**Six-axis robot arm with spindle for carving foam**

**Who needs it and why**
- Machine builders who make carving cells for sculptures, stage sets, moulds and casting patterns. They fit our arm into their cell, with their own cabinet and work table.
- Gantry mills cannot get round a large block. An arm can.

**Targets**
- 300 a year, delivered with floor stand and milling spindle
- Reach 2,700 mm from the slewing axis to the wrist centre
- Payload 210 kg at the tool flange, at full reach
- Slewing: at least one full turn
- Wrist: bend at least ±110°, both rolls at least ±300°
- Speed: main axes 75°/s, wrist axes 90°/s
- Repeatability ±0.2 mm
- Carves pockets 250 mm deep in rigid foam
- Complete mass under 2,000 kg, for a 2 t crane
- Footprint on the floor within 1.7 × 1.2 m; robot foot 550 to 750 mm above the floor

**Interfaces**
- Tool flange ISO 9409-1-160-6-M10
- Cabinet on 400 V three-phase, 30 kW of motors; one motor cable and one data cable
- M20 anchors in a concrete floor

**Environment and safety**
- Indoors, in foam dust; wrist IP65
- Every axis holds its load when power fails
- Mechanical stops on the three main axes; a slewing overrun at full speed may cost only a replaceable part
- An axis can be zeroed again on site with a hand gauge

**Cost**
- Build cost below €40,000

**Maker**
- Own milling, turning, grinding, gear cutting, sheet-metal work, welding and coating. Regular suppliers for castings, forgings, mouldings, extrusions, springs, electronics and drives.

## Design

## What full reach does to the shoulder

The axes follow from the reach: 350 mm from the slewing axis A1 to the shoulder A2, 1,250 mm to the elbow A3, and 1,101 mm to the wrist centre, which makes 2,701 mm. The flange lies 230 mm further out.

With the arm level, the payload alone loads A2 with 210 × 9.81 × 2.58 m = 5.3 kN m. I estimate that links, reducers and motors add 6.0 kN m. This 11.3 kN m governs the layout.

The second case is an overrun of A1. At 86°/s the payload alone holds ½ × 210 × (2.93 × 1.5)² = 2.0 kJ; with the arm I estimate 4.3 kJ.

## Choices that the limits settle

| Question | Taken | Alternative | Why it loses |
|---|---|---|---|
| A2's static load | Counterbalance | Larger drive | 11.3 kN m is 2.5 times what the motor shared with A1 and A3 gives |
| Type of counterbalance | Coil springs | Gas cylinder | Needs an accumulator, seals and recharging; the cost aim decides |
| Wrist motors | Behind the elbow | In the wrist | 39 kg moved out by 1.42 m adds 540 N m to A2 |
| A1 stop | Trailing ring | Fixed block | An 18° block and a 42° dog leave 300° |
| Links | Sand castings | Weldments | Curved hollow shapes would need many plates, fixtures and stress relief; 300 a year pay for patterns |

## Springs that pull when the arm is level

Three nested springs are squeezed by a piston, whose rod is pinned to the link arm 181 mm from A2. With the link level they pull 45 kN on a lever of 175 mm, which gives 7.8 kN m. With the link upright they pull 23 kN, but the lever is only about 4 mm, so they hardly disturb the balance. With full payload A2 keeps an estimated 3,500 N m at full reach, and 4,560 N m at worst, with the link raised by nearly 60° and the forearm level.

The can is built from two tubes, a middle band with trunnions and two end plates, held by four M12 tie rods. It swings between the column and a bolted bracket.

## Torque, axis by axis

| Axis | Motor × ratio | Rated | Static need from the payload |
|---|---|---|---|
| A1 | 27 N m × 201 | 4,600 N m | none |
| A2 | 27 × 201 | 4,600 | 4,560, with links and springs |
| A3 | 27 × 201 | 4,600 | 210 × 9.81 × 1.33 = 2,740, plus about 1,200 for the wrist |
| A4 | 12 × 161 | 1,300 | 474, wrist bent square |
| A5 | 12 × 162 | 1,000 | 210 × 9.81 × 0.23 = 474 |
| A6 | 12 × 94 | 600 | none if centred; 290 mm off centre at most |

All reducers are cycloidal, with main bearings that also carry the joint. On A1 to A3 each motor drives its reducer directly, without a belt, for the sake of repeatability. For cost, A1 to A3 share one motor, A4 to A6 another, and A1 and A2 one reducer.

The brakes hold with margin: 70 N m × 201 = 14 kN m on A2.

## Three drives through one forearm

The wrist motors stand in a row on the forearm's rear. Three concentric shafts of 50, 35 and 20 mm run forward. The middle motor is coupled straight to the innermost; two toothed belts drive the tubes. Bevel and side gears in the fork lead to A5 and A6. The axes are therefore coupled, and the controller must correct for it.

In A2's worst pose a kilogram at the forearm's nose costs it 9.81 × 1.2 = 12 N m, and only 40 N m are free. The forearm is therefore aluminium, with 11 mm walls. Link arm and column are ductile iron, which is over twice as stiff; they lie closer to the shoulder.

## More than a turn, and the stop at its end

A dog on the column pushes a block on a loose ring, which swings 36° each way before it meets a buffer. That gives ±185° with 1° to spare. The buffer crushes at 90 kN over 50 mm, taking 4.5 kJ against 4.3 kJ, provided that the drive is cut by then. The drive's 12 kN m peak gives only 12 / 0.226 = 53 kN there, so it cannot crush the buffer by itself. In a runaway, though, the drive may still push, which adds 53 × 0.05 = 2.7 kJ. Before release the arm must therefore get a buffer that takes 8 kJ in the same 50 mm, a seventh more than the estimated 4.3 + 2.7 = 7.0 kJ. Dog, dowels, trailing block, base lugs and the main bearings of A1 and A2 must be worked out for its 8 / 0.05 = 160 kN, which is 160 × 226 / 185 = 195 kN at the dog.

A2, A3 and A5 stop on polyurethane buffers just past their range.

## Carving end

A 4.5 kW spindle sits on an aluminium adapter. The cutter is 16 mm thick and stands 290 mm out of the nut. As a steel cantilever it whirls at about 0.56 × 5,100 m/s × 0.004 m / (0.29 m)² = 136 Hz, or 8,150 rpm, so the inverter is limited to 6,000 rpm while it is fitted.

## How the pieces are made

| Pieces | Material | Process and what it asks |
|---|---|---|
| Base frame, column, link arm, trunnion bracket, wrist fork, tilt housing | Ductile iron | Sand casting, milled; 1.5° draft or more, up to 4 mm stock on machined faces |
| Forearm, wrist root, wrist covers, motor spacer, connector box | Aluminium A356 | Sand casting, milled |
| Stand | Steel S235 | Cut plate and sawn hollow section, welded; the robot's seats, pin holes and bolt holes cut afterwards |
| Drum, loop guard, hood, lids, column and link covers, tray | Steel DC01 | Cut, bent or rolled |
| Counterbalance tubes; band and plates | S235; S355 | Sawn; cut and milled |
| Springs | Spring steel | Coiled hot, ends ground |
| Side gears and pinions | 16MnCr5 | Hobbed, hardened; bores and journals ground |
| Rod guide, shaft pulleys, coupling | C45 | Turned |
| Tool flange, crank pin | 42CrMo4 | Turned, drilled |
| Spindle adapter's disc, cheeks and plate; motor plate | Aluminium 6061 | Disc turned, the others cut from plate; then drilled |

Motors, reducers, bearings, bevel gears, belts, buffers, spindle and connectors are bought.

## Cables that turn with the arm

The data cable ends at a sheet-metal hood behind the base, the motor cable at a cast box on the hood's side. Inside a sheet-metal drum the harness rolls in a loop round the post, and a guard keeps it out of the A1 stop. It then runs in conduit along the link's outer side to the elbow. A board on the column reads all six resolvers, so one data cable suffices.

## Assembly, zeroing and service

The column is joined to the A1 reducer and the base upside down, then set on the stand with eight M24 bolts and two pins. Motors, link arm and the preloaded counterbalance follow, then the forearm. The wrist is built aside and pushed on with its shafts. The belts go in through the open rear.

Each axis has a 90° notch. The ball-ended pin of a gauge cartridge, read with a hand-held dial gauge, sinks deepest at the zeroing angle. The drum is in halves, so that the loop can be reached.

## Check against the brief

| Target | Verdict |
|---|---|
| 300 a year | Not shown: the processes suit it, but machine hours must be worked out |
| Reach 2,700 mm | Met: 2,701 mm |
| Payload 210 kg | Met by estimate at full reach. With the link raised by nearly 60° and the forearm level, not shown: the 40 N m left are under 1% of an estimate, so A2's load must be worked out from weighed castings, and the wrist lightened if need be. The estimate allows only a load centred within 40 / 2,060 = 0.019 m of the flange's face; a 210 kg tool centred further ahead must be lighter or avoid that pose |
| Full turn | Met: 370° |
| Wrist angles | Axes meet it: ±125° and ±350°; missed with the spindle fitted, since its cable cannot yet follow safely that far; to be tested once it is guided better |
| Speeds | Met: 84°/s and 100°/s at the slowest |
| Repeatability; IP65; foam dust | To be tested, also whether dust clogs the spindle's fan |
| 250 mm pockets | Met: 290 mm, carved in layers, since only the front 165 mm of the cutter is fluted |
| Under 2,000 kg | Met: 1,617 kg budgeted; castings may add 9% |
| Footprint; foot height | Met: 1,486 × 1,000 mm; 650 mm |
| Tool flange, anchors, two cables | Met in size: six M10 on a 160 mm circle, eight holes for M20, one motor and one data cable; the anchors' pull is still to be worked out |
| 400 V, 30 kW | Met: 3 × 5.5 + 3 × 3 + 4.5 kW |
| Holding without power | Met by brake torque: 14 kN m against 4.6 on A2, and 22 N m × 94 = 2.1 kN m against 0.6 on A6, the weakest; A4 and A5 hold through their belts |
| Main-axis stops; overrun | Stops fitted; overrun missed, since A1's buffer is too weak if the drive still pushes; the A1 crush, and the A2 and A3 buffers at full speed, are to be tested, the latter once worked out: the payload alone brings A2's 1.5 kJ, which is over 50 kN on average, since the buffer is only 30 mm long |
| Zeroing by hand gauge | Met: all six axes have notch and cartridge |
| €40,000 | Not costed: quotes and hours must be added up before release; shared motors and reducers, coil springs and sand castings serve it |

Trade-offs that I accept, all but those of the cables and voids:
- Cables bend tighter than usual practice: about 84 mm radius against 89 in the A1 loop, 111 against 167 at the elbow, and 30 or less against 64 on the spindle's conduit. The first two loops must be widened to 89 and 167 mm, or get cables and conduit made for the drawn bends. A full turn of A6 also twists that conduit hard.
- With A5 beyond about 110°, the cutter can reach its own cable loop, so programs must avoid those poses. A live cable must not depend on that: before release it needs a guide that keeps it out of the cutter's reach in every pose, bends it no tighter than 64 mm, takes up the twist from A6 and comes off with the spindle, since a full payload needs A2's free 40 N m for itself.
- Wrist fork and tilt housing are iron, far out on the arm. They are the first place to save weight.
- The base frame's ledge and the link arm's middle may hide shrinkage voids. The first castings are X-rayed there, and must be fed better if voids show.
- Some large castings and sheets need deburring by hand.

Three changes needed before release are not in the model yet: it still has A1's 4.5 kJ buffer, with stop parts and main bearings not yet worked out for the stronger one, and it lacks the new guide for the spindle's cable and the cure for the bends at A1 and the elbow.

design.py (build123d, millimetres) builds the pieces and their assembly, and ends with product, the parts list, where each made piece names the folder of its shop programs. Its other words: bodies: what moves as one, the first standing still; joins: how the copies of a body hold; joints: a tree, each at 0 in the pose drawn; loops: pins that close a linkage; couples: gears, screws, belts and cables; followers: pushed along until they touch; springs: their two ends; order: each copy with the way it comes from, and how far; show: about six seconds of the product at work; stands: false if it is held, hung or bolted down; mounted: what a wall, door or bench holds; pushed: stays until it is moved on; yearly: how many are made in a year; spec: the ratings, loads, sizes and flows of such a product; drives: what moves each axis; tools: tool points with their payload; harnesses: wires and cables with their ends, holds and runs, cut to length; tolerances: datums, sizes and fits that matter, by piece. Part 1 of 6:

FILE: design.py
"""Six-axis carving robot: a 210 kg arm of 2,700 mm reach on a welded stand, with a foam spindle.

Each link is built in its own frame: x forward or along the link, y to the robot's left, z up.
"""

import math
from functools import cache
from types import SimpleNamespace as Sizes
from typing import NamedTuple

from build123d import *


# ---------------------------------------------------------------- axes and pose
SHOULDER_X, SHOULDER_Z = 350, 750
LINK_LENGTH = 1250
FOREARM_LENGTH, FOREARM_DROP = 1100, 55
FLANGE_X = 230
POSE = {"A1": 0, "A2": -59, "A3": 32, "A4": 0, "A5": 85, "A6": 0}
TRAVEL = {"A1": (-185, 185), "A2": (-146, 0), "A3": (-119, 155), "A4": (-350, 350), "A5": (-125, 125), "A6": (-350, 350)}

# ---------------------------------------------------------------- workshop standards
STOCK = 4  # left on cast faces that are machined
DRAFT = 1.5
LEAD_IN = 0.5
EDGE_BREAK = 0.4  # on cut edges that a hand meets
PLAY = 0.04  # off the diameter of a spigot or shaft that slides in
PILOT_PLAY = 0.1  # off a reducer's case or a motor's spigot
PRESS = 0.05  # on the diameter of what is pressed in
GRIP = 0.012  # m5 on a journal, N7 round an outer ring that turns
RUNNING = 0.08  # play of a plain bearing
NIP = 0.2  # a clamped bearing ring stands this proud of its housing
COVER_SHEET = 2
PITCH = {3: 0.5, 4: 0.7, 5: 0.8, 6: 1, 8: 1.25, 10: 1.5, 12: 1.75, 16: 2, 20: 2.5, 24: 3}
CLEARANCE = {3: 3.4, 4: 4.5, 5: 5.5, 6: 6.6, 8: 9, 10: 11, 12: 13.5, 16: 17.5, 20: 22, 24: 26}  # ISO 273
COUNTERBORE = {5: 10, 6: 11, 8: 15, 10: 18, 12: 20, 16: 28}
CAP_HEAD = {3: (5.5, 2.5), 4: (7, 3), 5: (8.5, 4), 6: (10, 5), 8: (13, 6), 10: (16, 8), 12: (18, 10), 16: (24, 14), 20: (30, 17)}  # ISO 4762: head, key
BUTTON_HEAD = {3: (5.7, 1.65, 2), 5: (9.5, 2.75, 3), 6: (10.5, 3.3, 4), 8: (14, 4.4, 5)}  # ISO 7380: head, height, key
HEX_HEAD = {6: (10, 4, 5.2), 8: (13, 5.3, 6.8), 12: (18, 7.5, 10.8), 24: (36, 15, 21.5)}  # ISO 4017, 4032: flats, head, nut
DRILL_POINT, HSS_POINT = 140, 118
DRAIN_D = 6.6  # drain and tooling holes
GASKET = Sizes(thick=1, squeezed=0.85)
EARTH_WASHER = (6.4, 11, 0.7)  # DIN 6798 A; its teeth bite through the powder coat
FOAM = Sizes(thick=6, squeezed=4, spacer=(6.4, 10), cover=3)  # under the column's cover
PLUG = Sizes(m=12, pitch=1.5, long=12, head=(17, 3), ring=(12.2, 16, 1.5), seat=20)  # DIN 908 with a DIN 7603 ring
EARTH_SEAT = 20  # left bare under a ring lug
# a polyurethane buffer stands on a cast lug, and the other link's lug presses it one degree beyond the axis' range
STOP = Sizes(d=50, long=30, m=10, stud=20, lug=50, wide=56, beyond=1)
# an axis is mastered where the sprung pin of its gauge cartridge, read by a dial gauge, sinks deepest into a notch
GAUGE = Sizes(m=12, pitch=1.5, ear=20, ear_d=28, head=(17, 6), cap=(14, 16), nose_d=8, pin_d=4, short=22, long=74, gap=4)
NOTCH = Sizes(deep=3, long=10, root_r=1.5)  # a V of 90 degrees across the pin's track; the ball end rests on both flanks and rides out on either
MASTERED_AT = {"A1": 0, "A2": -90, "A3": 60, "A4": 30, "A5": 0, "A6": 0}

# ---------------------------------------------------------------- stand
# the four seats of the robot's foot are milled, and its pin and bolt holes cut, after welding
STAND = Sizes(side=1000, top=25, turn=50, corner=8, height=650, seat=(100, 190, 12), sunk=2, drains=(600, 8), opening=500)
RAIL = Sizes(wide=100, high=60, wall=5, corner=8, stringer_x=310, cap=3)
LEG = Sizes(side=100, wall=5, corner=8, splay=20, top_x=442, rows=(-290, 0, 290))
SOLE = Sizes(long=1000, wide=160, thick=20, anchors=(-440, -145, 145, 440), anchor_d=22)

# ---------------------------------------------------------------- base
BASE = Sizes(across=870, rim_d=1006, rim_z=36, ledge_d=842, ledge_z=97, spigot_z=122, spigot_wall=14, belly=6, floor=24,
             pad_z=42, pad_r=428, pad_wide=250, bolt_r=462, bolt_spread=7, bolt_seat=38, pin_d=20, pin_shank=16, sole_r=415, jacks=(477, 12),
             skirt_d=560, skirt_z=105, post_d=334, post_wall=19, head=30,
             tongue_x=-575, tongue_wide=244, gate_wide=150, clamp=(335, 122), drains=(700, 8), earth=(480, 188, 32))
# two rolled halves, so that the loop of A1 can be reached; they have no rounded top edge
DRUM = Sizes(low_d=826, top_d=770, top_z=298, thick=2, play=1, seam=163, arc=179, screw_up=13, screws=(-58, 0, 58), slot=12)
STRAP = Sizes(thick=3, coat=0.2, arc=7, up=(108, 190), screws=(125, 172), spread=2.2)
# A1's dog drags the trailing ring's block from one buffer to the other, which allows more than one turn
TRAIL = Sizes(seat_d=320, seat_z=197, play=1, d=366, thick=10, block=(174, 250), arc=18, high=40, buffer_r=226, dog=(168, 197), dog_arc=42, dog_high=40, dog_at=-37.5, dowel=(16, 60), dowel_hole=15.97, dowel_in=32)
# an overrun at full speed, load and reach (4.3 kJ) crushes one buffer, which is then renewed; the drive's peak alone does not
CRUSH = Sizes(d=50, long=74, m=10, stud=20, plate=4, wall=2.5, folds=4, vent=6)
# a rolled ring under the turntable keeps the cables' loop out of the stop; it turns with the loop's upper leg, and is let down to reach the buffers
GUARD = Sizes(r=272, thick=2, low=170, top=302, lugs=(90, 210, 330), lug=(22, 36), lug_low=262, screws=(271, 291), seam=0.1)
HOOD = Sizes(front=-404, top=205, back=-556, lean=12, thick=2.5, bend=3, low=8, skirt=-440, upstand=72, screws=(-462, -550), screw_z=15,
             socket_d=25, socket_at=(110, 10), lid=(96, 184), lid_at=(-486, -16), lid_rim=16)
BOX = Sizes(long=150, high=165, deep=90, wall=6, corner=12, at=(-502, 120), inset=9, post=17, fixing=(90, 110), earth=(0, -55), port=(116, 70), window=(110, 34), socket_screws=(130, 32), pad=146)
HAN = Sizes(long=120, wide=43, socket=28, insert=12, hood=72, gland=34, gland_z=44,
            name="modular heavy-duty connector 24 B, latched: 12 poles 830 V 40 A, 20 poles 500 V 16 A, 12 poles 250 V 10 A, and PE")
GAUGE_POST = Sizes(d=16, at=(-430, -152), foot_z=120, top=298, shank=(12, 25), boss_d=36)

# ---------------------------------------------------------------- rotating column
COLUMN = Sizes(low=300, deck=324, plate_r=440, plate_end=-322, wall=12, hub_r=224, blend=26, side=-122, side_wall=18, seat=-30, web=38, ring_z=342, ring_d=410,
               chin=(220, 278, 40), step_r=392, step_z=412, step_arc=(58, 138), ribs=(102, 112, 122),
               pads=(30, -115), pad_y=372, pad_wide=56, pad_holes=(467, 630), name_plate=(28, 698, 100, 66), pad_seat=38, gusset=(122, 915), gusset_hole=(152, 896, 12),
               back=(-358, 662), knee=(-398, 440), back_y=200, door_y=226, apron=136, bay=(232, 140, 50), bay_at=(60, 100), bay_slot=(204, 20),
               haunch=(-325, 172), haunch_rings=((116, 440), (110, 560, 200), (50, 628)),
               ledge=(-375, -100), ledge_y=-458, ledge_thick=30, ledge_z=442, saddle_z=368,
               beam=(360, -270, 436), beam_wall=14, beam_port=(80, -345, 368), earth=(-110, 275), niche=(34, 140), niche_wall=22,
               eyes=((252, 150, 958), (-325, 125, 662)), eye_boss=52, port_d=70, port_at=(-250, 362),
               wall_holes=((-100, 738), (-20, 780)),  # tooling holes
               hanger=(320, 108, 104), drains=((170, -370), (-40, -250), (120, -250), (-60, 262), (40, 262), (-232, 10)), clamps=((-258, -60, 0), (40, -385, 80)))
# outer wall seen from above, at three heights: (x, y) from the front round the left side to the rear
COLUMN_SKIN = {
    290: [(640, 40), (500, 150), (350, 242), (175, 330), (0, 368), (-184, 319), (-319, 184), (-368, 0), (-325, -173)],
    650: [(640, 190), (500, 224), (350, 260), (175, 308), (0, 336), (-168, 291), (-291, 168), (-336, 0), (-297, -158)],
    1010: [(640, 135), (500, 168), (350, 202), (175, 243), (0, 268), (-134, 232), (-232, 134), (-268, 0), (-228, -141)],
}
COLUMN_RIM = [(-460, 650), (-220, 650, 600), (70, 790, 600), (285, 1010)]  # top edge of the outer wall: (x, z, radius)
COLUMN_CREST = (-425, 1268, -600)  # hollow top edge of the inner wall: a circle
POCKET_MOUTH = [(348, 748, 152), (192, 622, 52), (362, 700, 140)]  # circles round the A2 motor's window
POCKET_DOOR = (150, 270, 400, 560)  # cable way from the pocket to the bowl: y and z
CABLE_SLOT = [(-272, 80, 44), (-172, 232, 44)]
BRACKET = Sizes(thick=32, seat=25, low=388, top=700, crown=96, bolts=(-350, -278, -197, -125), bolt_z=418, dowels=(-314, -161), dowel=(16, 40),
                pads=(-290, -170), pad_z=497, pad=(42, 3), cap=(62, 2, 5))
RATING_PLATE = Sizes(thick=1, margin=3, inset=8)
SPACER = Sizes(high=66, side=190, corner=20, bore=168)
# The arm is hoisted from a spreader, folded to A2 -130 and A3 150. The third leg takes a swivel eye on the trunnion bracket
EYE_BOLT = Sizes(m=20, outer=72, inner=40, collar=40, high=71, stud=30, turns=(55, 25))  # DIN 580

# ---------------------------------------------------------------- counterbalance
TRUNNION = Sizes(x=-290, y=-290, z=630, shoulder=165.5, end=194, boss_d=90, relief_d=50)
SWIVEL = Sizes(bore=40, d=62, inner=28, outer=22, ball=53, seat=23)  # ISO 12240-1, series E
CRANK = Sizes(x=-36, z=177, slot=60, slot_angle=27, slot_depth=48, pin_d=35, neck_d=50, boss_d=46, face=-352, pin_long=126, head_d=78, head=8, circle=64,
              recess=(66, 194, -208))
CAN = Sizes(d=300, wall=4, rear=-205, front=359, band=50, band_bore=284, band_proud=5, plate=20, groove=3, groove_wide=12, rods=(280, 180), rod_m=12, rod_long=640,
            ear=20, crown=(60, 102), hatch=200, cap_d=286, cap=3, cap_screws=(170, 180))
PISTON = Sizes(d=266, thick=20, step=10, rod_d=40, rod_long=579, guide_d=56, guide_long=50, guide_collar=(68, 10), bush=(44, 50), wiper=(50, 7))
# 23 kN with the link upright, 45 kN and 7.8 kN m with it level, at 800 MPa; shot-peened, and neighbours are wound in opposite hands.
# Each is centred on a step at both ends, 5 clear of the next, and shorter than the 5.2 diameters at which it could buckle
SPRINGS = {"Outer": Sizes(wire=26, d=264, coils=8.5, free=840), "Inner": Sizes(wire=22, d=202, coils=10.5, free=730), "Core": Sizes(wire=17, d=148, coils=13, free=630)}
ROD_END = Sizes(d=80, wide=36, neck=62, ring_d=50, ring_wide=51, m=24, stud=36)

# ---------------------------------------------------------------- link arm
LINK = Sizes(wall=10, parting=-234, outer=-425, outer_blend=26, inner_blend=20, hub_d=324, hub_pocket=304, hub_web=28, head_d=274, head_pocket=254, head_web=24,
             room=(150, 1140), channel=82, channel_y=-367, clamps=(280, 985), cover=(315, 950), cover_wide=130, cover_screws=(340, 632, 925), cover_rows=104,
             core_holes=(450, 820), core_hole_d=56, vent=(800, 18), vent_d=34, recess=(100, 12), tooling=(64, 4), earth=(700, 28))
# the link's lugs: where they stand, the plane of the buffers, the ends of the lug and of those that it meets, and the gauge's radius
HUB_STOP = Sizes(r=236, angle=-36, y=-90, tip=-62, root=-200, other_tip=-118, gauge_r=248)
HEAD_STOP = Sizes(r=205, angle=180, y=-157, tip=-129, root=-260, other_tip=-185, gauge_r=232.5, gauge_y=-136)
LINK_SIDE = [(0, 0, 185), (250, 1312, 1500), (950, -617, -500), (LINK_LENGTH, 0, 160), (980, 626, -500), (290, 300, -200), (CRANK.x, CRANK.z, 58)]
LINK_PLAN = [(-220, -325), (255, LINK.outer, 350), (1130, LINK.outer, 700), (1440, -262), (1440, -196), (820, -208, 1500), (200, -131, 600), (-220, -131)]

# ---------------------------------------------------------------- forearm
ARM = Sizes(rear=-197, nose=560, wall=11, seat=-112, boss_d=338, ring=40, motor_y=56, motor_web=18, collar_d=306, collar_y=140, well_d=268, bulkhead=(-143, -129),
            bearing_x=-148, case_r=86, case_corner=52, motor_pitch=160, nose_web=24, nose_bore=100, nose_bolts=(150, 12), plate=20, plate_size=(208, 524), plate_corner=70,
            plate_screws=[(y, z) for y in (-96, 96) for z in (-160, -55, 55, 160)], plate_dowels=[(-96, -108), (96, 120)],
            side_y=-120, side_clamps=((320, -30, 33), (195, -195, 48)), belly=(-125, -326), guide=(55, 100), clip=(108, -152, 140), earth=(104, -70, -235), tooling=(90, 130, 10),
            pad=(425, -48, 84, 76), pad_y=122, edge_r=1.5, pad_holes=((-26, -22), (26, -22)), lug=(104, 215, -165))
# x, half width, bottom, top, fullness
ARM_ROWS = [(-201, 108, -322, 212, 6), (-110, 107, -316, 208, 5), (0, 106, -287, 178, 4), (140, 109, -245, 135, 3.1), (280, 114, -208, 98, 2.5), (420, 116, -180, 70, 2.1), (564, 115, -170, 60, 2)]
ROOT = Sizes(d=230, waist_d=218, front=745, web=16, band=40, oil_plug=(-40, 84), seal=(80, 8), race=(60, 25), gauge=(128, 740))
TRAY = Sizes(long=130, wide=170, drop=72, lip=22, shift=25, thick=3, bend=4, screws=104)

# ---------------------------------------------------------------- wrist
FORK = Sizes(base=-307, neck_d=190, nose_r=112, tail_r=67, gap=85, face=126, floor=112, recess=101, rim=17, cross=-206, idler=-112, bore=104, room_r=52, room_y=82,
             crotch=-128, crotch_angle=52, crotch_r=55, crotch_flat=75, relief_angle=35, cover=34, cover_wall=5, cover_blend=14, screw_inset=8.5, screw_seat=9, gauge_x=127)
WRIST_STOP = Sizes(d=30, long=25, m=6, stud=6, at=52, wall=16, boss=(14, 30, 8))  # a boss in the mitre gears' room keeps the stud's hole blind
FORK_ROWS = [(-311, 95, -95, 95, 2), (-272, 106, -96, 96, 2.5), (-225, 120, -96, 96, 3.4), (-170, 121, -96, 96, 4), (-110, 120, -96, 96, 4), (-40, 116, -94, 94, 4)]
TILT = Sizes(r=88, left=42, right=-83, neck_d=164, neck=82, collar_d=190, collar=155, nose=172, room_d=76, bearing=-73, seal=8, input_bearing=70, input_face=93,
             plug=(-86, -20), horn=(150, -104), clip=(102, 160), clip_boss=20)
TOOL_FLANGE = Sizes(d=200, circle=160, holes=6, m=10, recess=100, recess_deep=8, pin=10)  # ISO 9409-1-160-6-M10

# ---------------------------------------------------------------- spindle
ADAPTER = Sizes(disc=20, angle=32, top=72, heel=80, back=-57, tip=270, cheek=15, rows=120, foot_screws=(-36, 8, 52), screws=(25, 95, 165), sheet_screws=(60, 170))
SPINDLE_PLATE = Sizes(wide=138, start=-62, long=320, thick=15, screws=(75, 285), rows=70, clip=130)
# the long cutter is sold for 6,000 rpm, a quarter under its whirling speed; that is the inverter's limit while it is fitted
SPINDLE = Sizes(wide=102, deep=120, cap=50, long=320, nose_d=84, nose=358, shaft_d=40, rotor_d=56, nut_d=50, nut=(383, 406), mouth=400, cutter_d=16, cutter=330, grip=40, socket=(-14, 68),
                name="air-cooled spindle motor 4.5 kW 400 V 18000 rpm, ER32 collet")

# ---------------------------------------------------------------- bought drives
BIG_MOTOR = Sizes(side=190, body=178, corner=96, flange=16, long=232, cap=56, pilot=180, circle=215, m=12, shaft=32, collar=6, out=58, bore=100, case=164, stack=120, kg=26, slide=0,
                  sockets=((0, -128), (0, -164)), plug_way=(0, 1, 0), name="AC servo motor 5.5 kW 27 N m, 3000 rpm, with resolver, KTY thermistor and 24 V brake 70 N m")
WRIST_MOTOR = Sizes(side=152, body=138, corner=73, flange=13, long=200, cap=50, pilot=130, circle=165, m=10, shaft=20, collar=23, out=58.5, bore=78, case=126, stack=92, kg=13, slide=2,
                    sockets=((-17, -168), (17, -168)), plug_way=(0, 0, 1), name="AC servo motor 3 kW 12 N m, 3000 rpm, with resolver, KTY thermistor and 24 V brake 22 N m, shaft end and slotted flange to order")
COLLET = Sizes(d=32, taper=8, long=34, nose=27)  # DIN 6499 ER32
SOCKET = Sizes(d=26, stand=22, reach=36)  # angled M23
# z = 0 is the seat of the case's flange; the output faces +z; bolts are (circle, count, thread)
MAIN_GEAR = Sizes(flange_d=395, flange=(0, 30), d=330, back=85, back_d=262, heart=-16, front=95, carrier=300, pilot=120, case_bolts=(365, 24, 12), out_bolts=(255, 18, 16), bore=44,
                  ports=(50, 115), ratio=201, kg=88, name="cycloidal reducer size 700, 7000 N m, 201:1, with angular-contact main bearings, sealed input gear, oil ports and two pin holes in its flange")
ELBOW_GEAR = Sizes(flange_d=330, flange=(0, 26), d=275, back=50, back_d=230, heart=-16, front=78, carrier=250, pilot=120, case_bolts=(304, 24, 12), out_bolts=(215, 18, 12), bore=44,
                   ports=(39, 0), ratio=201, kg=50, name="cycloidal reducer size 500, 4900 N m, 201:1, with angular-contact main bearings, sealed input gear and oil ports")
A4_GEAR = Sizes(flange_d=226, flange=(0, 11), d=180, back=36, back_d=0, heart=-36, front=40, carrier=160, pilot=90, case_bolts=(207, 16, 8), out_bolts=(132, 12, 10), bore=66,
                ratio=161, kg=13, name="hollow cycloidal reducer size 125, 1300 N m, 161:1, with angular-contact main bearings and sealed input sleeve")
A5_GEAR = Sizes(flange_d=186, flange=(-14, 0), d=150, back=18, back_d=0, heart=-18, front=59, carrier=130, pilot=76, case_bolts=(168, 16, 8), out_bolts=(104, 8, 10), bore=30,
                ratio=101, kg=10, name="cycloidal reducer size 100, 1000 N m, 101:1, with angular-contact main bearings and input shaft")
A6_GEAR = Sizes(flange_d=190, flange=(0, 16), d=140, back=46, back_d=134, heart=-38, front=26, carrier=120, pilot=50, case_bolts=(172, 12, 8), out_bolts=(78, 9, 10), bore=36,
                ratio=59, kg=8, name="cycloidal reducer size 60, 600 N m, 59:1, with crossed-roller main bearing and input shaft")
A1_CASE_TURN = 180  # puts the reducer's filling plug in the column's open bowl
SUNK = 12  # counterbores of the screws that pass through a reducer
INPUT = Sizes(d=50, bearing="6910", seal=(-40, 8), web=18, sleeve_seal=(80, 7))  # a main reducer's input gear is carried and sealed in its case
SPIGOT, PILOT = 5, 20  # lengths that centre a motor or an output, and a reducer's case

# ---------------------------------------------------------------- wrist transmission
# The belts run dry. Wrist root, fork and tilt housing hold semi-fluid grease; their joint faces without a gasket take liquid flange sealant.
BELT = Sizes(pitch=8, wide=12, back=2.6, cord=0.69, groove=3.4, groove_r=2.6, tip_r=0.8, flank=3.5)  # ISO 13050 H8M
# each belt runs between a flange on the far side of its shaft's pulley and one on the near side of its motor's, so that both slide into it
PULLEY = Sizes(teeth=44, wide=14, hub_d=40, long=36, flange=(118, 1.5), a5=-194, a4=-172, a5_hub=(47, -70), a4_hub=-28)
SIDE_GEARS = Sizes(module=2, pinion=30, idler=64, wheel=48, wide=18, y=124, seat=20, tight=0.02, hub=(38, 120), hub_end=146)  # gears are keyed and pressed on
BACKLASH = 0.1
BIG_MITRE = Sizes(module=2.5, teeth=36, face=14, dish=46, back=54, hub_d=50, driver_end=92, end=74, set_screw=81)
SMALL_MITRE = Sizes(module=2.5, teeth=20, face=10, dish=20, back=30, hub_d=34, end=46, set_screw=38)
SHIM = 1  # behind each mitre gear; chosen from 0.1 to 2 to set its mounting distance
SHIM_RINGS = {20: (20.1, 28), 50: (50.1, 62)}  # DIN 988
SHAFT4, SHAFT5, SHAFT6 = Sizes(d=50, wall=6, ground=49.95, rear=-66, front=709), Sizes(d=35, wall=6, rear=-102), Sizes(d=20, rear=-155)
# the keyed hubs on the front ends of the two tubes stand in grease: each keyway ends blind, and an O-ring seals the plain land beyond it
O_RING = Sizes(cord=2, deep=1.55, wide=2.7, land=10, at=6)  # land and groove from the tube's end
COUPLING = Sizes(d=36, long=72)
SET_COLLAR = Sizes(d=32, wide=14, play=0.1)  # DIN 705
BEARINGS = {"3206": (30, 62, 23.8), "6206": (30, 62, 16), "6203": (17, 40, 12), "6010": (50, 80, 16), "6910": (50, 72, 12), "6913": (65, 90, 13), "6916": (80, 110, 16)}
BEARING_PLAY = {"6203": "C3", "6010": "C3", "6910": "C3", "6913": "C3", "6206": "C4"}  # ISO 5753 clearance of those that are pressed on both rings
# DIN 6885 by shaft: width, height, depth in shaft and hub; the two tubes take smaller keys, for their thin walls
KEYS = {20: (6, 6, 3.5, 2.8), 32: (10, 8, 5, 3.3), 35: (6, 4, 2.5, 1.8), 50: (6, 6, 3.5, 2.8)}
SHORT_KEY, LONG_KEY, SET_SCREW = 22, 28, 6
END_WASHER = (8.4, 24, 3)
CIRCLIPS = {30: (28.6, 1.6, 37), 50: (47, 2.15, 57), 65: (62, 2.65, 73), 40: (42.5, 2, 35.5), 62: (65, 2.15, 54)}  # DIN 471, 472: groove, its width, free edge
RETAINER = Sizes(d=92, bore=54, thick=5, circle=78, screws=4)
A4_RETAINER = Sizes(d=144, bore=84, thick=4, circle=130, screws=4)
A5_RETAINER = Sizes(d=96, bore=66, thick=2.5, circle=83, screws=4)
SLEEVE = Sizes(d=90, flange_d=150, circle=126, screws=6, bore=56)  # carries the tilt housing in the right cheek
# the A6 shaft runs in the A5 shaft on three needle bearings, between two thrust bearings; it would whirl at over twice its speed
NEEDLES = Sizes(mouth_d=28, cup_d=26, way_d=26.5, wide=16, deep=150, play=0.03, thrust=(20.1, 34.8, 4))

# ---------------------------------------------------------------- cabling
CLAMP = Sizes(wide=74, high=58, long=30, bore=48, bundle=35.5, screws=61, seat=48)
CLIP = Sizes(bore=14, wall=1.5, wide=15, at=(16, 8.5), turns=(-50, -35))
SIGNAL_CABLE_D = 5.4
BOARD = Sizes(long=210, wide=76, thick=1.6, holes=(200, 56), post=24, lift=26, plug_pitch=27)


# ================================================================ planes, outlines and features
def up(z=0, x=0, y=0):
    return Plane((x, y, z), (1, 0, 0), (0, 0, 1))


def down(z=0, x=0, y=0):
    return Plane((x, y, z), (1, 0, 0), (0, 0, -1))


def left(y=0, x=0, z=0):
    return Plane((x, y, z), (1, 0, 0), (0, 1, 0))


def right(y=0, x=0, z=0):
    return Plane((x, y, z), (1, 0, 0), (0, -1, 0))


def front(x=0, y=0, z=0):
    return Plane((x, y, z), (0, 1, 0), (1, 0, 0))


def back(x=0, y=0, z=0):
    return Plane((x, y, z), (0, -1, 0), (-1, 0, 0))


def spun(plane, angle):
    """The plane, turned about its normal."""
    return Plane(plane.location * Rot(0, 0, angle))


def sin(angle):
    return math.sin(math.radians(angle))


def cos(angle):
    return math.cos(math.radians(angle))


def tan(angle):
    return math.tan(math.radians(angle))


def polar(radius, angle):
    return radius * cos(angle), radius * sin(angle)


def ring(diameter, count, start=None):
    """Points of a bolt circle, straddling the x axis unless a start is given."""
    start = 180 / count if start is None else start
    return [polar(diameter / 2, start + k * 360 / count) for k in range(count)]


def corners(long, wide):
    return [(long / 2, wide / 2), (-long / 2, wide / 2), (-long / 2, -wide / 2), (long / 2, -wide / 2)]


CENTRE = [(0, 0)]


def polygon(points):
    """A sketch through (x, y), or (x, y, radius) where the corner is rounded."""
    with BuildSketch() as sketch:
        turn = sum(a[0] * b[1] - a[1] * b[0] for a, b in zip(points, [*points[1:], points[0]]))
        Polygon(*[p[:2] for p in (points if turn > 0 else points[::-1])], align=None)
        for x, y, radius in (p for p in points if len(p) == 3):
            fillet(sketch.vertices().sort_by_distance((x, y, 0))[0], radius)
    return sketch.sketch


def oblong(x0, x1, y0, y1, radius=0):
    return polygon([(x, y, radius)[: 3 if radius else 2] for x, y in ((x0, y0), (x1, y0), (x1, y1), (x0, y1))])


def contour(circles, grow=0):
    """A sketch like a belt laid anticlockwise round circles (x, y, radius); a negative radius is a hollow."""
    circles = [(Vector(x, y), r + grow) for x, y, r in circles]
    normals = []
    for (a, ra), (b, rb) in zip(circles, [*circles[1:], circles[0]]):
        normals.append((b - a).normalized().rotate(Axis.Z, -math.degrees(math.acos((ra - rb) / (b - a).length))))
    with BuildSketch() as sketch:
        with BuildLine():
            for k, (centre, r) in enumerate(circles):
                before, r_before = circles[k - 1]
                line = Line(before + normals[k - 1] * r_before, centre + normals[k - 1] * r)
                TangentArc(line @ 1, centre + normals[k] * r, tangent=line % 1)
        make_face()
    return sketch.sketch


def slab(sketch, plane, start, end, mode=Mode.ADD, draft=0):
    """Extrudes a sketch between two offsets of a plane; with draft it narrows toward the end."""
    face = plane.offset(start) * sketch
    faces = [f if f.normal_at().dot(plane.z_dir) * (end - start) > 0 else -f for f in face.faces()]
    return extrude(faces, abs(end - start), taper=draft, mode=mode)


def boss(plane, d, start, end, at=CENTRE, bore=0, mode=Mode.ADD):
    with BuildSketch(plane.offset(start)) as sketch:
        with Locations(*at):
            Circle(d / 2)
            if bore:
                Circle(bore / 2, mode=Mode.SUBTRACT)
    return extrude(sketch.sketch, end - start, dir=plane.z_dir, mode=mode)


def bore(plane, d, start, end, at=CENTRE):
    return boss(plane, d, start, end, at, mode=Mode.SUBTRACT)


def turned(profile, plane=Plane.XY, at=CENTRE, mode=Mode.ADD):
    """Revolves (diameter, z[, radius]) about the plane's normal, at each of the points."""
    section = Plane.XZ * polygon([(p[0] / 2, *p[1:]) for p in profile])
    solid = revolve(section, Axis.Z, mode=Mode.PRIVATE)
    return add([plane * Pos(*p) * solid for p in at], mode=mode)


def stepped(steps, start=0, bore=0, edge=LEAD_IN):
    """Profile of a turned piece from (diameter, end) steps, outside and in the bore, with its outer edges chamfered."""
    end = steps[-1][1]
    sides = []
    for sign, run in ((1, steps), (-1, bore if isinstance(bore, list) else [(bore, end)])):
        points, z = [], start
        for k, (d, to) in enumerate(run):
            first, last = (d > 0 and (not 0 <= n < len(run) or sign * (d - run[n][0]) > 7 * edge) for n in (k - 1, k + 1))
            points += [(d - 2 * sign * edge, z), (d, z + edge)] if first else [(d, z)]
            points += [(d, to - edge), (d - 2 * sign * edge, to)] if last else [(d, to)]
            z = to
        sides += points[::sign]
    return sides


def hexagon(across, start, end, mode=Mode.ADD):
    with BuildSketch(up(start)) as sketch:
        RegularPolygon(across / 2, 6, major_radius=False)
    return extrude(sketch.sketch, end - start, mode=mode)


def flowing(rows, wall=0, mode=Mode.ADD):
    """Lofts rows (x, half width, bottom, top, fullness) along x; both halves lean away from the parting at y = 0."""
    sections = []
    for x, half, bottom, top, full in rows:
        half, high, middle = half - wall, (top - bottom) / 2 - wall, (top + bottom) / 2
        reach = [(polar(1, a), (abs(cos(a)) ** full + abs(sin(a)) ** full) ** (-1 / full)) for a in range(-90, 91, 10)]
        points = [(half * u * r, middle + (high - half * u * r * tan(DRAFT)) * v * r) for (u, v), r in reach]
        with BuildSketch(front(x)) as section:
            with BuildLine():
                for side in (1, -1):
                    add(Edge.make_spline([Vector(side * y, z) for y, z in points], parameters=list(range(len(points)))))
            make_face()
        sections.append(section.sketch)
    return loft(sections, mode=mode)


class Seat(NamedTuple):
    """A machined round face, or with a depth a bore with its shoulder, below a plane."""

    plane: Plane
    d: float
    depth: float = 0
    at: list = CENTRE
    cored: float = 0  # diameter that the casting already leaves open
    fit: bool = False  # a pilot or bearing seat
    over: float = STOCK + 1
    keep: float = 0  # diameter that is left standing in the middle; with fit, a journal
    lead_in: bool = True

    def profile(self):
        if self.fit and self.keep:
            return [(self.keep, 0), (self.d, 0), (self.d, self.over), (self.keep - 2 * LEAD_IN, self.over), (self.keep, self.over - LEAD_IN)]
        mouth = [(self.d, -LEAD_IN), (self.d + 2 * LEAD_IN, 0), (self.d + 2 * LEAD_IN, self.over)] if self.fit and self.lead_in else [(self.d, self.over)]
        return [(self.keep, -self.depth), (self.d, -self.depth), *mouth, (self.keep, self.over)]


class Groove(NamedTuple):
    """A circlip's groove in a bore, above a plane."""

    plane: Plane
    bore: int
    at: list = CENTRE

    def profile(self):
        d, wide, _ = CIRCLIPS[self.bore]
        return [(0, 0), (d, 0), (d, wide), (0, wide)]


class Holes(NamedTuple):
    """Drilled holes; depth is that of the full diameter."""

    plane: Plane
    d: float
    depth: float
    at: list = CENTRE
    reamed: bool = False
    point: float = DRILL_POINT

    def profile(self):
        return [(0, -self.depth - self.d / 2 / tan(self.point / 2)), (self.d, -self.depth), (self.d, 1), (0, 1)]


class Taps(NamedTuple):
    """Tapped holes, drilled three pitches deeper than the thread."""

    plane: Plane
    m: int
    depth: float
    at: list = CENTRE
    fine: float = 0

    @property
    def pitch(self):
        return self.fine or PITCH[self.m]

    def profile(self):
        core = Holes(self.plane, self.m - self.pitch, self.depth + 3 * self.pitch)
        return [*core.profile()[:2], (core.d, -self.depth), (self.m, -self.depth), (self.m, 1), (0, 1)]


class Flat(NamedTuple):
    """A face-milled oblong."""

    plane: Plane
    long: float
    wide: float
    at: list = CENTRE
    over: float = STOCK + 1


class Window(NamedTuple):
    """A milled oblong pocket, opening or key seat."""

    plane: Plane
    long: float
    wide: float
    radius: float
    depth: float
    cored: float = 0  # width that the blank already leaves open


class Notch(NamedTuple):
    """A V-groove along the plane's x, cut with a pointed mill."""

    plane: Plane
    long: float = NOTCH.long


class SideNotch(NamedTuple):
    """A V-groove down from the plane, in a wall that faces the plane's x."""

    plane: Plane
    depth: float

    def outline(self):
        return [(-NOTCH.deep, 0, NOTCH.root_r), (NOTCH.deep, -2 * NOTCH.deep), (NOTCH.deep, 2 * NOTCH.deep)]


def machined(features):
    """Cuts faces, seats and holes into the piece that is being built."""
    for feature in features.values():
        if isinstance(feature, Flat):
            with BuildSketch(feature.plane) as sketch:
                with Locations(*feature.at):
                    Rectangle(feature.long, feature.wide)
            extrude(sketch.sketch, feature.over, mode=Mode.SUBTRACT)
        elif isinstance(feature, Window):
            with BuildSketch(feature.plane.offset(1)) as sketch:
                SlotOverall(feature.long, feature.wide) if 2 * feature.radius == feature.wide else RectangleRounded(*feature[1:4])
            extrude(sketch.sketch, -feature.depth - 1, mode=Mode.SUBTRACT)
        elif isinstance(feature, Notch):
            half, mouth = feature.long / 2, NOTCH.deep + 1
            slab(polygon([(0, -NOTCH.deep), (mouth, 1), (-mouth, 1)]), Plane(feature.plane.location * front().location), -half, half, Mode.SUBTRACT)
            turned([(0, -NOTCH.deep), (2 * mouth, 1), (0, 1)], spun(feature.plane, 90), [(0, -half), (0, half)], Mode.SUBTRACT)
        elif isinstance(feature, SideNotch):
            slab(polygon(feature.outline()), feature.plane, 1, -feature.depth, Mode.SUBTRACT)
        else:
            turned(feature.profile(), feature.plane, feature.at, Mode.SUBTRACT)


def rim(piece, plane):
    """The outline of a piece's largest face in a plane."""
    faces = piece.faces().filter_by(GeomType.PLANE).filter_by(plane).filter_by(lambda face: plane.contains(face.center(), 0.01))
    return faces.sort_by(SortBy.AREA)[-1].outer_wire()


def plate_rims(thick, x=0):
    return {"upper rim": up(thick, x), "lower rim": down(0, x)}


def break_edges(piece, rims):
    """Chamfers the outline of the face in each of the planes."""
    chamfer([edge for plane in rims.values() for edge in rim(piece, plane).edges()], EDGE_BREAK)


def disc(d, x=0, y=0):
    with BuildSketch() as sketch:
        with Locations((x, y)):
            Circle(d / 2)
    return sketch.sketch


def panel(long, wide, radius=0):
    return oblong(-long / 2, long / 2, -wide / 2, wide / 2, radius)


def sector(inner, outer, arc):
    """A part of a ring, about +x."""
    with BuildSketch() as sketch:
        Circle(outer)
        Circle(inner, mode=Mode.SUBTRACT)
        add(polygon([(0, 0), polar(2 * outer, -arc / 2), polar(2 * outer, arc / 2)]), mode=Mode.INTERSECT)
    return sketch.sketch


def lug(sketch, plane, root, tip):
    """A drafted block that has the sketch's size where it passes the plane."""
    with BuildSketch() as foot:
        add(sketch)
        offset(amount=abs(root) * tan(DRAFT))
    slab(foot.sketch, plane, root, tip, draft=DRAFT)


class Sheet(NamedTuple):
    """A flat wall of a sheet-metal piece; holes are (diameter, points)."""

    outline: list
    holes: list = []
    windows: list = []
    folds: list = []

    def sketch(self):
        with BuildSketch() as sketch:
            add(polygon(self.outline))
            for d, points in self.holes:
                with Locations(*points):
                    Circle(d / 2, mode=Mode.SUBTRACT)
            for window in self.windows:
                add(polygon(window), mode=Mode.SUBTRACT)
        return sketch.sketch


class Fold(NamedTuple):
    """A bend that starts at a wall's edge; the next wall's x runs on from it. A positive angle folds up."""

    at: tuple
    toward: float
    wide: float
    angle: float
    wall: Sheet


def folded(wall, thick, radius=0, plane=Plane.XY):
    slab(wall.sketch(), plane, 0, thick)
    for fold in wall.folds:
        edge = plane.location * Pos(*fold.at) * Rot(0, 0, fold.toward)
        pivot = thick + radius if fold.angle > 0 else -radius
        axis = Axis((0, 0, pivot), (0, -math.copysign(1, fold.angle), 0)).located(edge)
        revolve(edge * (Plane.YZ * oblong(-fold.wide / 2, fold.wide / 2, 0, thick)), axis, abs(fold.angle))
        folded(fold.wall, thick, radius, Plane(edge * Pos(0, 0, pivot) * Rot(0, -fold.angle, 0) * Pos(0, 0, -pivot)))


def gripping(name, nip=0):
    """Diameter and depth of a seat that holds a bearing's outer ring."""
    return BEARINGS[name][1] - GRIP, BEARINGS[name][2] - nip


def retainer_screws(retainer):
    return ring(retainer.circle, retainer.screws)


def stop_ends(plane, angle, travel):
    """For each end of a travel: the plane turned to where a lug then stands, and the side on which its buffer lies."""
    return [(Plane(plane.location * Rot(0, 0, angle + end + side * STOP.beyond)), side) for end, side in zip(sorted(travel), (-1, 1))]


def buffer_seats(ends, radius, near=STOP.lug / 2 + STOP.long):
    return [Plane(end.location * Pos(radius, side * near) * Rot(side * (90 - DRAFT), 0, 0)) for end, side in ends]


def buffer_lug(side, radius, near=STOP.lug / 2 + STOP.long, inner=0):
    """The block behind a buffer, between two circles round the axis."""
    far = near + STOP.lug
    inner, outer = inner or math.hypot(radius - STOP.wide / 2, near), math.hypot(radius + STOP.wide / 2, near)
    return polygon([(math.sqrt(r * r - y * y), side * y, 3) for r, y in ((inner, near), (outer, near), (outer, far), (inner, far))])


def gauge_hole(seat):
    return Taps(seat, GAUGE.m, GAUGE.ear + 6, fine=GAUGE.pitch)


def earth_point(seat):
    return {"earth seat": Seat(seat, EARTH_SEAT), "earth screw": Taps(seat, 6, 14)}


def case_bolts(gear):
    return ring(*gear.case_bolts[:2])


def out_bolts(gear):
    """A main reducer's output screws stand in three groups, between its cranks."""
    circle, count, _ = gear.out_bolts
    if count < 18:
        return ring(circle, count)
    return [polar(circle / 2, group + (k - 2.5) * 14) for group in (60, 180, 300) for k in range(6)]


def motor_bolts(motor):
    return ring(motor.circle, 4)


CLAMP_SCREWS = [(-CLAMP.screws / 2, 0), (CLAMP.screws / 2, 0)]


def clamp_pad(seat, depth):
    """A cast pad under a conduit clamp; the conduit runs along the seat's y."""
    slab(panel(CLAMP.wide + 8, CLAMP.long + 8, 6), seat, -depth, 0, draft=DRAFT)


# ================================================================ base frame
def drum_d(z):
    """Outside diameter of the drum at a height."""
    return DRUM.low_d - (DRUM.low_d - DRUM.top_d) * (z - BASE.ledge_z) / (DRUM.top_z - BASE.ledge_z)


def drum_spot(angle, up_slope):
    """A place on the drum's outside; its y runs up the slope."""
    foot = Plane((DRUM.low_d / 2, 0, BASE.ledge_z + DRUM.thick * sin(DRUM_LEAN)), (0, 1, 0), (cos(DRUM_LEAN), 0, sin(DRUM_LEAN)))
    return Plane(Rot(0, 0, angle) * foot.location * Pos(0, up_slope))


DRUM_LEAN = math.degrees(math.atan((DRUM.low_d - DRUM.top_d) / 2 / (DRUM.top_z - BASE.ledge_z)))
DRUM_WALL = 2 * DRUM.thick / cos(DRUM_LEAN)
DRUM_HALVES = (DRUM.seam + 90, DRUM.seam - 90)  # right, left
DRUM_SCREWS = [half + angle for half in DRUM_HALVES for angle in DRUM.screws]
POST_Z = COLUMN.low - MAIN_GEAR.front
FOOT_CORNERS = (45, 135, 225, 315)
FOOT_BOLTS = [polar(BASE.bolt_r, a + side * BASE.bolt_spread) for a in FOOT_CORNERS for side in (-1, 1)]
FOOT_JACKS = [polar(BASE.jacks[0], a + side * BASE.jacks[1]) for a in FOOT_CORNERS for side in (-1, 1)]
FOOT_PINS = [polar(BASE.bolt_r, a) for a in FOOT_CORNERS[1::2]]
SOLE_R = BASE.bolt_r - 10
BASE_CLAMP = up(BASE.floor + 3, *polar(*BASE.clamp)).rotated((0, 0, BASE.clamp[1]))
HOOD_SCREWS = [(x, 0) for x in HOOD.screws]
BASE_EARTH = up(BASE.earth[2], *polar(*BASE.earth[:2]))
GAUGE_FOOT = up(GAUGE_POST.foot_z, *GAUGE_POST.at)
TRAIL_SWING = TRAVEL["A1"][1] - 180 + (TRAIL.arc + TRAIL.dog_arc) / 2
TRAIL_Z = TRAIL.seat_z + STOP.d / 2
A1_ENDS = stop_ends(up(TRAIL_Z), TRAIL.dog_at + 180, [side * (TRAIL_SWING + TRAIL.arc / 2) for side in (-1, 1)])
A1_BUFFERS = buffer_seats(A1_ENDS, TRAIL.buffer_r, CRUSH.long)
BASE_CUTS = {
    "soles": Flat(down(), 180, 180, [polar(SOLE_R, a) for a in FOOT_CORNERS]),
    "output screw seats": Seat(down(POST_Z - BASE.head), COUNTERBORE[16], at=out_bolts(MAIN_GEAR)),
    "output face": Seat(up(POST_Z), BASE.post_d + 6),
    "output pilot": Seat(up(POST_Z), MAIN_GEAR.pilot, SPIGOT + 1, fit=True),
    "output screw holes": Holes(up(POST_Z), CLEARANCE[16], BASE.head + 1, out_bolts(MAIN_GEAR)),
    "trailing ring seat": Seat(up(POST_Z), TRAIL.seat_d + 42, POST_Z - TRAIL.seat_z, over=1, keep=TRAIL.seat_d),
    "gauge post seat": Seat(GAUGE_FOOT, GAUGE_POST.boss_d + 4),
    "gauge post hole": Holes(GAUGE_FOOT, GAUGE_POST.shank[0], GAUGE_POST.shank[1] + 2, reamed=True),
    **earth_point(BASE_EARTH),
    **{f"buffer {k + 1}": Taps(seat, CRUSH.m, CRUSH.stud + 3) for k, seat in enumerate(A1_BUFFERS)},
    "foot bolt seats": Seat(up(BASE.bolt_seat), 48, at=FOOT_BOLTS),
    "foot bolt holes": Holes(down(), CLEARANCE[24], BASE.pad_z + 1, FOOT_BOLTS),
    "locating pin holes": Holes(down(), BASE.pin_d, BASE.pad_z + 2, [(x, -y) for x, y in FOOT_PINS], reamed=True),
    "jacking screws": Taps(up(BASE.pad_z), 12, BASE.pad_z - BASE.belly + 5, FOOT_JACKS),  # lift the foot off its pins
    "drain holes": Holes(up(BASE.floor), DRAIN_D, BASE.floor, ring(*BASE.drains, 0)),
    "clamp screws": Taps(BASE_CLAMP, 6, 14, CLAMP_SCREWS),
    "left hood screws": Taps(left(BASE.tongue_wide / 2, 0, HOOD.screw_z), 6, 12, HOOD_SCREWS),
    "right hood screws": Taps(right(-BASE.tongue_wide / 2, 0, HOOD.screw_z), 6, 12, HOOD_SCREWS),
    **{f"drum screw at {angle}": Taps(drum_spot(angle, DRUM.screw_up).offset(-DRUM.thick), 6, 20) for angle in DRUM_SCREWS},
}


def base_casting():
    b, top = BASE, POST_Z + STOCK
    spigot_low, spigot_top = (drum_d(z) - DRUM_WALL - DRUM.play for z in (b.ledge_z, b.spigot_z))
    trough = spigot_top - 2 * b.spigot_wall
    with BuildPart() as frame:
        turned([(0, b.belly), (b.rim_d, b.belly), (b.rim_d - 2, b.rim_z, 10), (b.ledge_d + 10, b.ledge_z - 18, 12), (b.ledge_d, b.ledge_z, 4),
                (spigot_low, b.ledge_z), (spigot_top, b.spigot_z, 3), (trough, b.spigot_z, 3), (trough - 6, b.floor, 30),
                (b.skirt_d, b.floor, 40), (b.post_d + 6, b.skirt_z, 40), (b.post_d, top), (0, top)])
        slab(panel(b.across, b.across), up(), b.belly, top + 1, Mode.INTERSECT, 2 * DRAFT)
        # tongue under the junction hood, and the cables' gate through the ring
        slab(oblong(b.tongue_x, -trough / 2 + 25, -b.gate_wide / 2, b.gate_wide / 2), up(), b.spigot_z + 1, b.floor, Mode.SUBTRACT, 2 * DRAFT)
        slab(oblong(b.tongue_x, -b.sole_r, -b.tongue_wide / 2, b.tongue_wide / 2, 8), up(), b.belly, b.floor)
        for angle in FOOT_CORNERS:
            corner = up().rotated((0, 0, angle))
            slab(oblong(b.pad_r, b.rim_d, -b.pad_wide / 2, b.pad_wide / 2, 24), corner, b.ledge_z + 1, b.pad_z, Mode.SUBTRACT, 2 * DRAFT)
            slab(oblong(b.sole_r, b.bolt_r + 28, -b.pad_wide / 3, b.pad_wide / 3, 12), corner, b.belly, -STOCK, draft=6 * DRAFT)
        # lugs of the A1 stop, tied to the post under the trailing ring
        for end, side in A1_ENDS:
            lug(buffer_lug(side, TRAIL.buffer_r, CRUSH.long, b.post_d / 2 - 8), end, b.floor - TRAIL_Z, STOP.wide / 2)
        slab(disc(2 * TRAIL.dog[1] + 8) - disc(b.post_d), up(), TRAIL_Z + STOP.wide, TRAIL.seat_z - STOCK, Mode.SUBTRACT, DRAFT)
        bore(up(top), 2 * TRAIL.dog[1], 0, STOP.wide)
        for seat, d in ((GAUGE_FOOT, GAUGE_POST.boss_d), (BASE_EARTH, EARTH_SEAT - 2)):
            lug(disc(d), seat, b.belly - seat.origin.Z, STOCK / 2)
        hollow, roof = b.post_d - 2 * b.post_wall, POST_Z - b.head - STOCK / 2
        turned([(0, 0), (b.skirt_d + 4, 0), (hollow + 6, b.skirt_z - 12, 40), (hollow, roof, 5), (0, roof)], mode=Mode.SUBTRACT)
        clamp_pad(BASE_CLAMP, 5)
    return frame.part


def make_base_frame():
    with BuildPart() as frame:
        add(base_casting())
        machined(BASE_CUTS)
    return frame.part


# ================================================================ rotating column
A1_SEAT = down(COLUMN.low)
A2_SEAT = right(COLUMN.seat, SHOULDER_X, SHOULDER_Z)
BACK_LEAN = math.degrees(math.atan2(COLUMN.back[0] - COLUMN.knee[0], COLUMN.back[1] - COLUMN.knee[1]))
BACK_FACE = Plane((COLUMN.knee[0], COLUMN.bay_at[0], COLUMN.knee[1]), (0, -1, 0), (-cos(BACK_LEAN), 0, sin(BACK_LEAN)))
BAY = Plane(BACK_FACE.location * Pos(0, COLUMN.bay_at[1]))  # mouth of the resolver board's box
BAY_SCREWS = [(side * (COLUMN.bay[0] / 2 + 12), k * (COLUMN.bay[1] / 2 - 5)) for side in (-1, 1) for k in (-1, 0, 1)]
BOARD_SEAT = Plane(BAY.location * Pos(0, BOARD.lift, BOARD.post - COLUMN.bay[2]))
BAY_SLOT = Plane(BAY.location * Pos(0, -COLUMN.bay[1] / 2, BOARD.post + 5 - COLUMN.bay[2]) * Rot(90, 0, 0))
HANGER = down(COLUMN.low, *polar(*COLUMN.hanger[:2])).rotated((0, 0, COLUMN.hanger[2]))
DECK_CLAMPS = [up(COLUMN.deck + 6, x, y).rotated((0, 0, turn)) for x, y, turn in COLUMN.clamps]
TRUNNION_SEAT = right(COLUMN.side, TRUNNION.x, TRUNNION.z)
LEDGE = right(COLUMN.ledge_y, 0, BRACKET.bolt_z)
A2_ENDS = stop_ends(right(HUB_STOP.y, SHOULDER_X, SHOULDER_Z), HUB_STOP.angle, [-end for end in TRAVEL["A2"]])
A2_BUFFERS = buffer_seats(A2_ENDS, HUB_STOP.r)
A1_GAUGE = up(COLUMN.deck, *GAUGE_POST.at)
A2_GAUGE = Plane(left(HUB_STOP.tip + GAUGE.gap + GAUGE.long, SHOULDER_X, SHOULDER_Z).location * Rot(0, 0, MASTERED_AT["A2"] - HUB_STOP.angle) * Pos(HUB_STOP.gauge_r, 0))
COLUMN_EARTH = up(COLUMN.deck + 4, *COLUMN.earth)
PLATE_PAD = left(COLUMN_SKIN[650][4][1] + 1, *COLUMN.name_plate[:2])
RATING_SCREWS = corners(*(side - 2 * RATING_PLATE.inset for side in COLUMN.name_plate[2:]))
BEAM_PORT = front(COLUMN.ledge[1], *COLUMN.beam_port[1:])
PAD_HOLES = [(x, z) for x in COLUMN.pads for z in COLUMN.pad_holes]
GUARD_SCREWS = [Plane(Rot(0, 0, angle) * front(GUARD.r + GUARD.thick, 0, z).location) for angle in GUARD.lugs for z in GUARD.screws]

COLUMN_CUTS = {
    "A1 face": Seat(A1_SEAT, COLUMN.ring_d + 4, cored=MAIN_GEAR.d - 2 * STOCK),
    "A1 pilot": Seat(A1_SEAT, MAIN_GEAR.d, PILOT, cored=MAIN_GEAR.d - 2 * STOCK, fit=True),
    "A1 screws": Taps(A1_SEAT, 12, 24, case_bolts(MAIN_GEAR)),
    "A2 face": Seat(A2_SEAT, MAIN_GEAR.flange_d + 3, cored=MAIN_GEAR.d - 2 * STOCK),
    "A2 pilot": Seat(A2_SEAT, MAIN_GEAR.d, PILOT, cored=MAIN_GEAR.d - 2 * STOCK, fit=True),
    "A2 screws": Taps(A2_SEAT, 12, 24, case_bolts(MAIN_GEAR)),
    **{f"buffer {k + 1}": Taps(seat, STOP.m, STOP.stud + 3) for k, seat in enumerate(A2_BUFFERS)},
    "gauge of A1": gauge_hole(A1_GAUGE),
    "gauge of A2": gauge_hole(A2_GAUGE),
    "earth screw": earth_point(COLUMN_EARTH)["earth screw"],  # deep in the bowl, its boss is dressed and left bare
    "trunnion face": Seat(TRUNNION_SEAT, TRUNNION.boss_d + 2),
    "trunnion relief": Seat(TRUNNION_SEAT, TRUNNION.relief_d, SWIVEL.inner),
    "trunnion bore": Seat(TRUNNION_SEAT, SWIVEL.d - GRIP, SWIVEL.seat, fit=True),
    "bracket face": Flat(LEDGE, COLUMN.ledge[1] - COLUMN.ledge[0] + 10, 76, [(sum(COLUMN.ledge) / 2, 0)]),
    "bracket screws": Taps(LEDGE, 16, COLUMN.ledge_thick + 4, [(x, 0) for x in BRACKET.bolts]),
    "bracket dowels": Holes(LEDGE, BRACKET.dowel[0], BRACKET.dowel[1] / 2 + 3, [(x, 0) for x in BRACKET.dowels], reamed=True),
    "drain holes": Holes(up(COLUMN.deck), DRAIN_D, COLUMN.deck - COLUMN.low, COLUMN.drains),
    "tooling holes": Holes(right(COLUMN.side), DRAIN_D, COLUMN.side_wall + 1, [*COLUMN.wall_holes, *PAD_HOLES]),
    "fork pocket screws": Taps(left(COLUMN.pad_y), 20, 31, [(x, -z) for x, z in PAD_HOLES]),
    "fork pocket seats": Seat(left(COLUMN.pad_y), COLUMN.pad_seat, 2, [(x, -COLUMN.pad_holes[0]) for x in COLUMN.pads], over=1),
    "gusset hole": Holes(left(COLUMN.seat + COLUMN.web, *COLUMN.gusset_hole[:2]), COLUMN.gusset_hole[2], COLUMN.web - STOCK + 1),
    "rating plate screws": Taps(PLATE_PAD, 3, 6, RATING_SCREWS),
    "outer tooling holes": Holes(left(COLUMN.pad_y - 28), DRAIN_D, 50, [(x, -z) for x, z in PAD_HOLES]),
    **{f"eye bolt {k + 1}": Taps(up(z, x, y), EYE_BOLT.m, EYE_BOLT.stud + 4) for k, (x, y, z) in enumerate(COLUMN.eyes)},
    **{f"guard screw {k + 1}": Taps(seat.offset(-GUARD.thick), 6, 12) for k, seat in enumerate(GUARD_SCREWS)},
    "hanger screws": Taps(HANGER, 6, 14, CLAMP_SCREWS),
    **{f"deck clamp {k + 1}": Taps(seat, 6, 14, CLAMP_SCREWS) for k, seat in enumerate(DECK_CLAMPS)},
    "cover screws": Taps(BAY, 6, 13, BAY_SCREWS),
    "board screws": Taps(BOARD_SEAT, 3, 8, corners(*BOARD.holes)),
}


def column_wall(inset=0, mode=Mode.ADD):
    """The solid inside the column's curved outer wall."""
    sections = []
    for z, points in COLUMN_SKIN.items():
        curve = [Vector(p) for p in points]
        ways = [curve[min(k + 1, len(curve) - 1)] - curve[max(k - 1, 0)] for k in range(len(curve))]
        curve = [p + way.normalized().rotate(Axis.Z, 90) * inset for p, way in zip(curve, ways)]
        with BuildSketch(up(z)) as section:
            with BuildLine():
                add(Edge.make_spline(curve, parameters=list(range(len(curve)))))
                Polyline(curve[-1], (curve[-1].X, 2 * COLUMN.side), (curve[0].X, 2 * COLUMN.side), curve[0])
            make_face()
        sections.append(section.sketch)
    return loft(sections, mode=mode)


def column_side(grow=0):
    """The column seen from the side: chin, shoulder hub and the inner wall's crest."""
    c, far = COLUMN, -COLUMN.plate_r - 80
    return contour([c.chin, (SHOULDER_X, SHOULDER_Z, c.hub_r), COLUMN_CREST, (far, c.back[1] - 40, 40), (far, *c.chin[1:])], grow)


def column_hub(inset=0):
    """The hub and its rear wall, which runs down to the deck."""
    return contour([(SHOULDER_X, SHOULDER_Z, COLUMN.hub_r - 3), (SHOULDER_X + 24, COLUMN.low - 100, COLUMN.hub_r - 3)], -inset)


def reducer_room(gear, seat):
    """The cored opening for a reducer's case, with stock on its pilot."""
    rough = gear.d - 2 * STOCK
    turned([(0, STOCK + 1), (rough, STOCK + 1), (rough, 4 - PILOT), (gear.d + 6, -PILOT), (gear.d + 6, -PILOT - 26), (gear.back_d + 12, -gear.back - 6), (0, -gear.back - 6)], seat, mode=Mode.SUBTRACT)


def column_beam(inset=0, mode=Mode.ADD):
    """The closed box that carries the trunnion bracket's ledge from the side wall; the conduit runs through it."""
    c, (rear, fore), (low, knee, top) = COLUMN, COLUMN.ledge, COLUMN.beam
    with BuildSketch() as section:
        add(polygon([(rear + 2, c.deck - c.beam_wall), (fore, c.deck - c.beam_wall), (fore, top, 22), (knee, top, 40), (rear + 2, low)]))
        if inset:
            offset(amount=-inset)
    slab(section.sketch, right(), -c.side, -c.ledge_y - c.ledge_thick, mode)


def column_niche(grow=0, mode=Mode.ADD):
    """Cores out the corner between the board's box and the side wall, from the bowl."""
    (wide, high), wall = COLUMN.niche, COLUMN.bay_at[0] - COLUMN.side - COLUMN.side_wall
    outline = [(wall - wide - grow, -wide), (wall + grow, -wide), (wall + grow, high + grow, 10), (wall - wide - grow, high + grow, 10)]
    slab(polygon(outline), BACK_FACE, -2 * COLUMN.bay[2], grow - COLUMN.niche_wall, mode)


def guard_lugs():
    (deep, wide), top = GUARD.lug, GUARD.screws[1]
    outline = oblong(GUARD.r - deep, GUARD.r + 4, -wide / 2, wide / 2, 3) & disc(2 * GUARD.r - 0.6)
    for angle in GUARD.lugs:
        lug(outline, spun(up(top), angle), COLUMN.low + STOCK - top, GUARD.lug_low - top)


def column_bowl():
    c, far, inner = COLUMN, COLUMN.plate_r, COLUMN.side + COLUMN.side_wall
    with BuildPart() as bowl:
        column_wall(c.wall)
        slab(oblong(-far, SHOULDER_X, c.low, 2 * SHOULDER_Z), right(), -far, -inner, Mode.INTERSECT)
        slab(polygon([*COLUMN_RIM, (COLUMN_RIM[0][0], COLUMN_RIM[-1][1])]), right(), -far, -inner)
        slab(column_hub(), right(), -far, far, Mode.SUBTRACT)
    return bowl.part


def motor_pocket():
    c, far = COLUMN, COLUMN.plate_r
    with BuildPart() as pocket:
        column_wall(c.wall + 2)
        slab(column_side(-c.wall - 4), right(), -far, -c.seat - c.wall, Mode.INTERSECT)
        slab(column_hub(c.wall), right(), -far, far, Mode.INTERSECT)
        slab(contour(POCKET_MOUTH), right(), -far, -c.web)
    return pocket.part
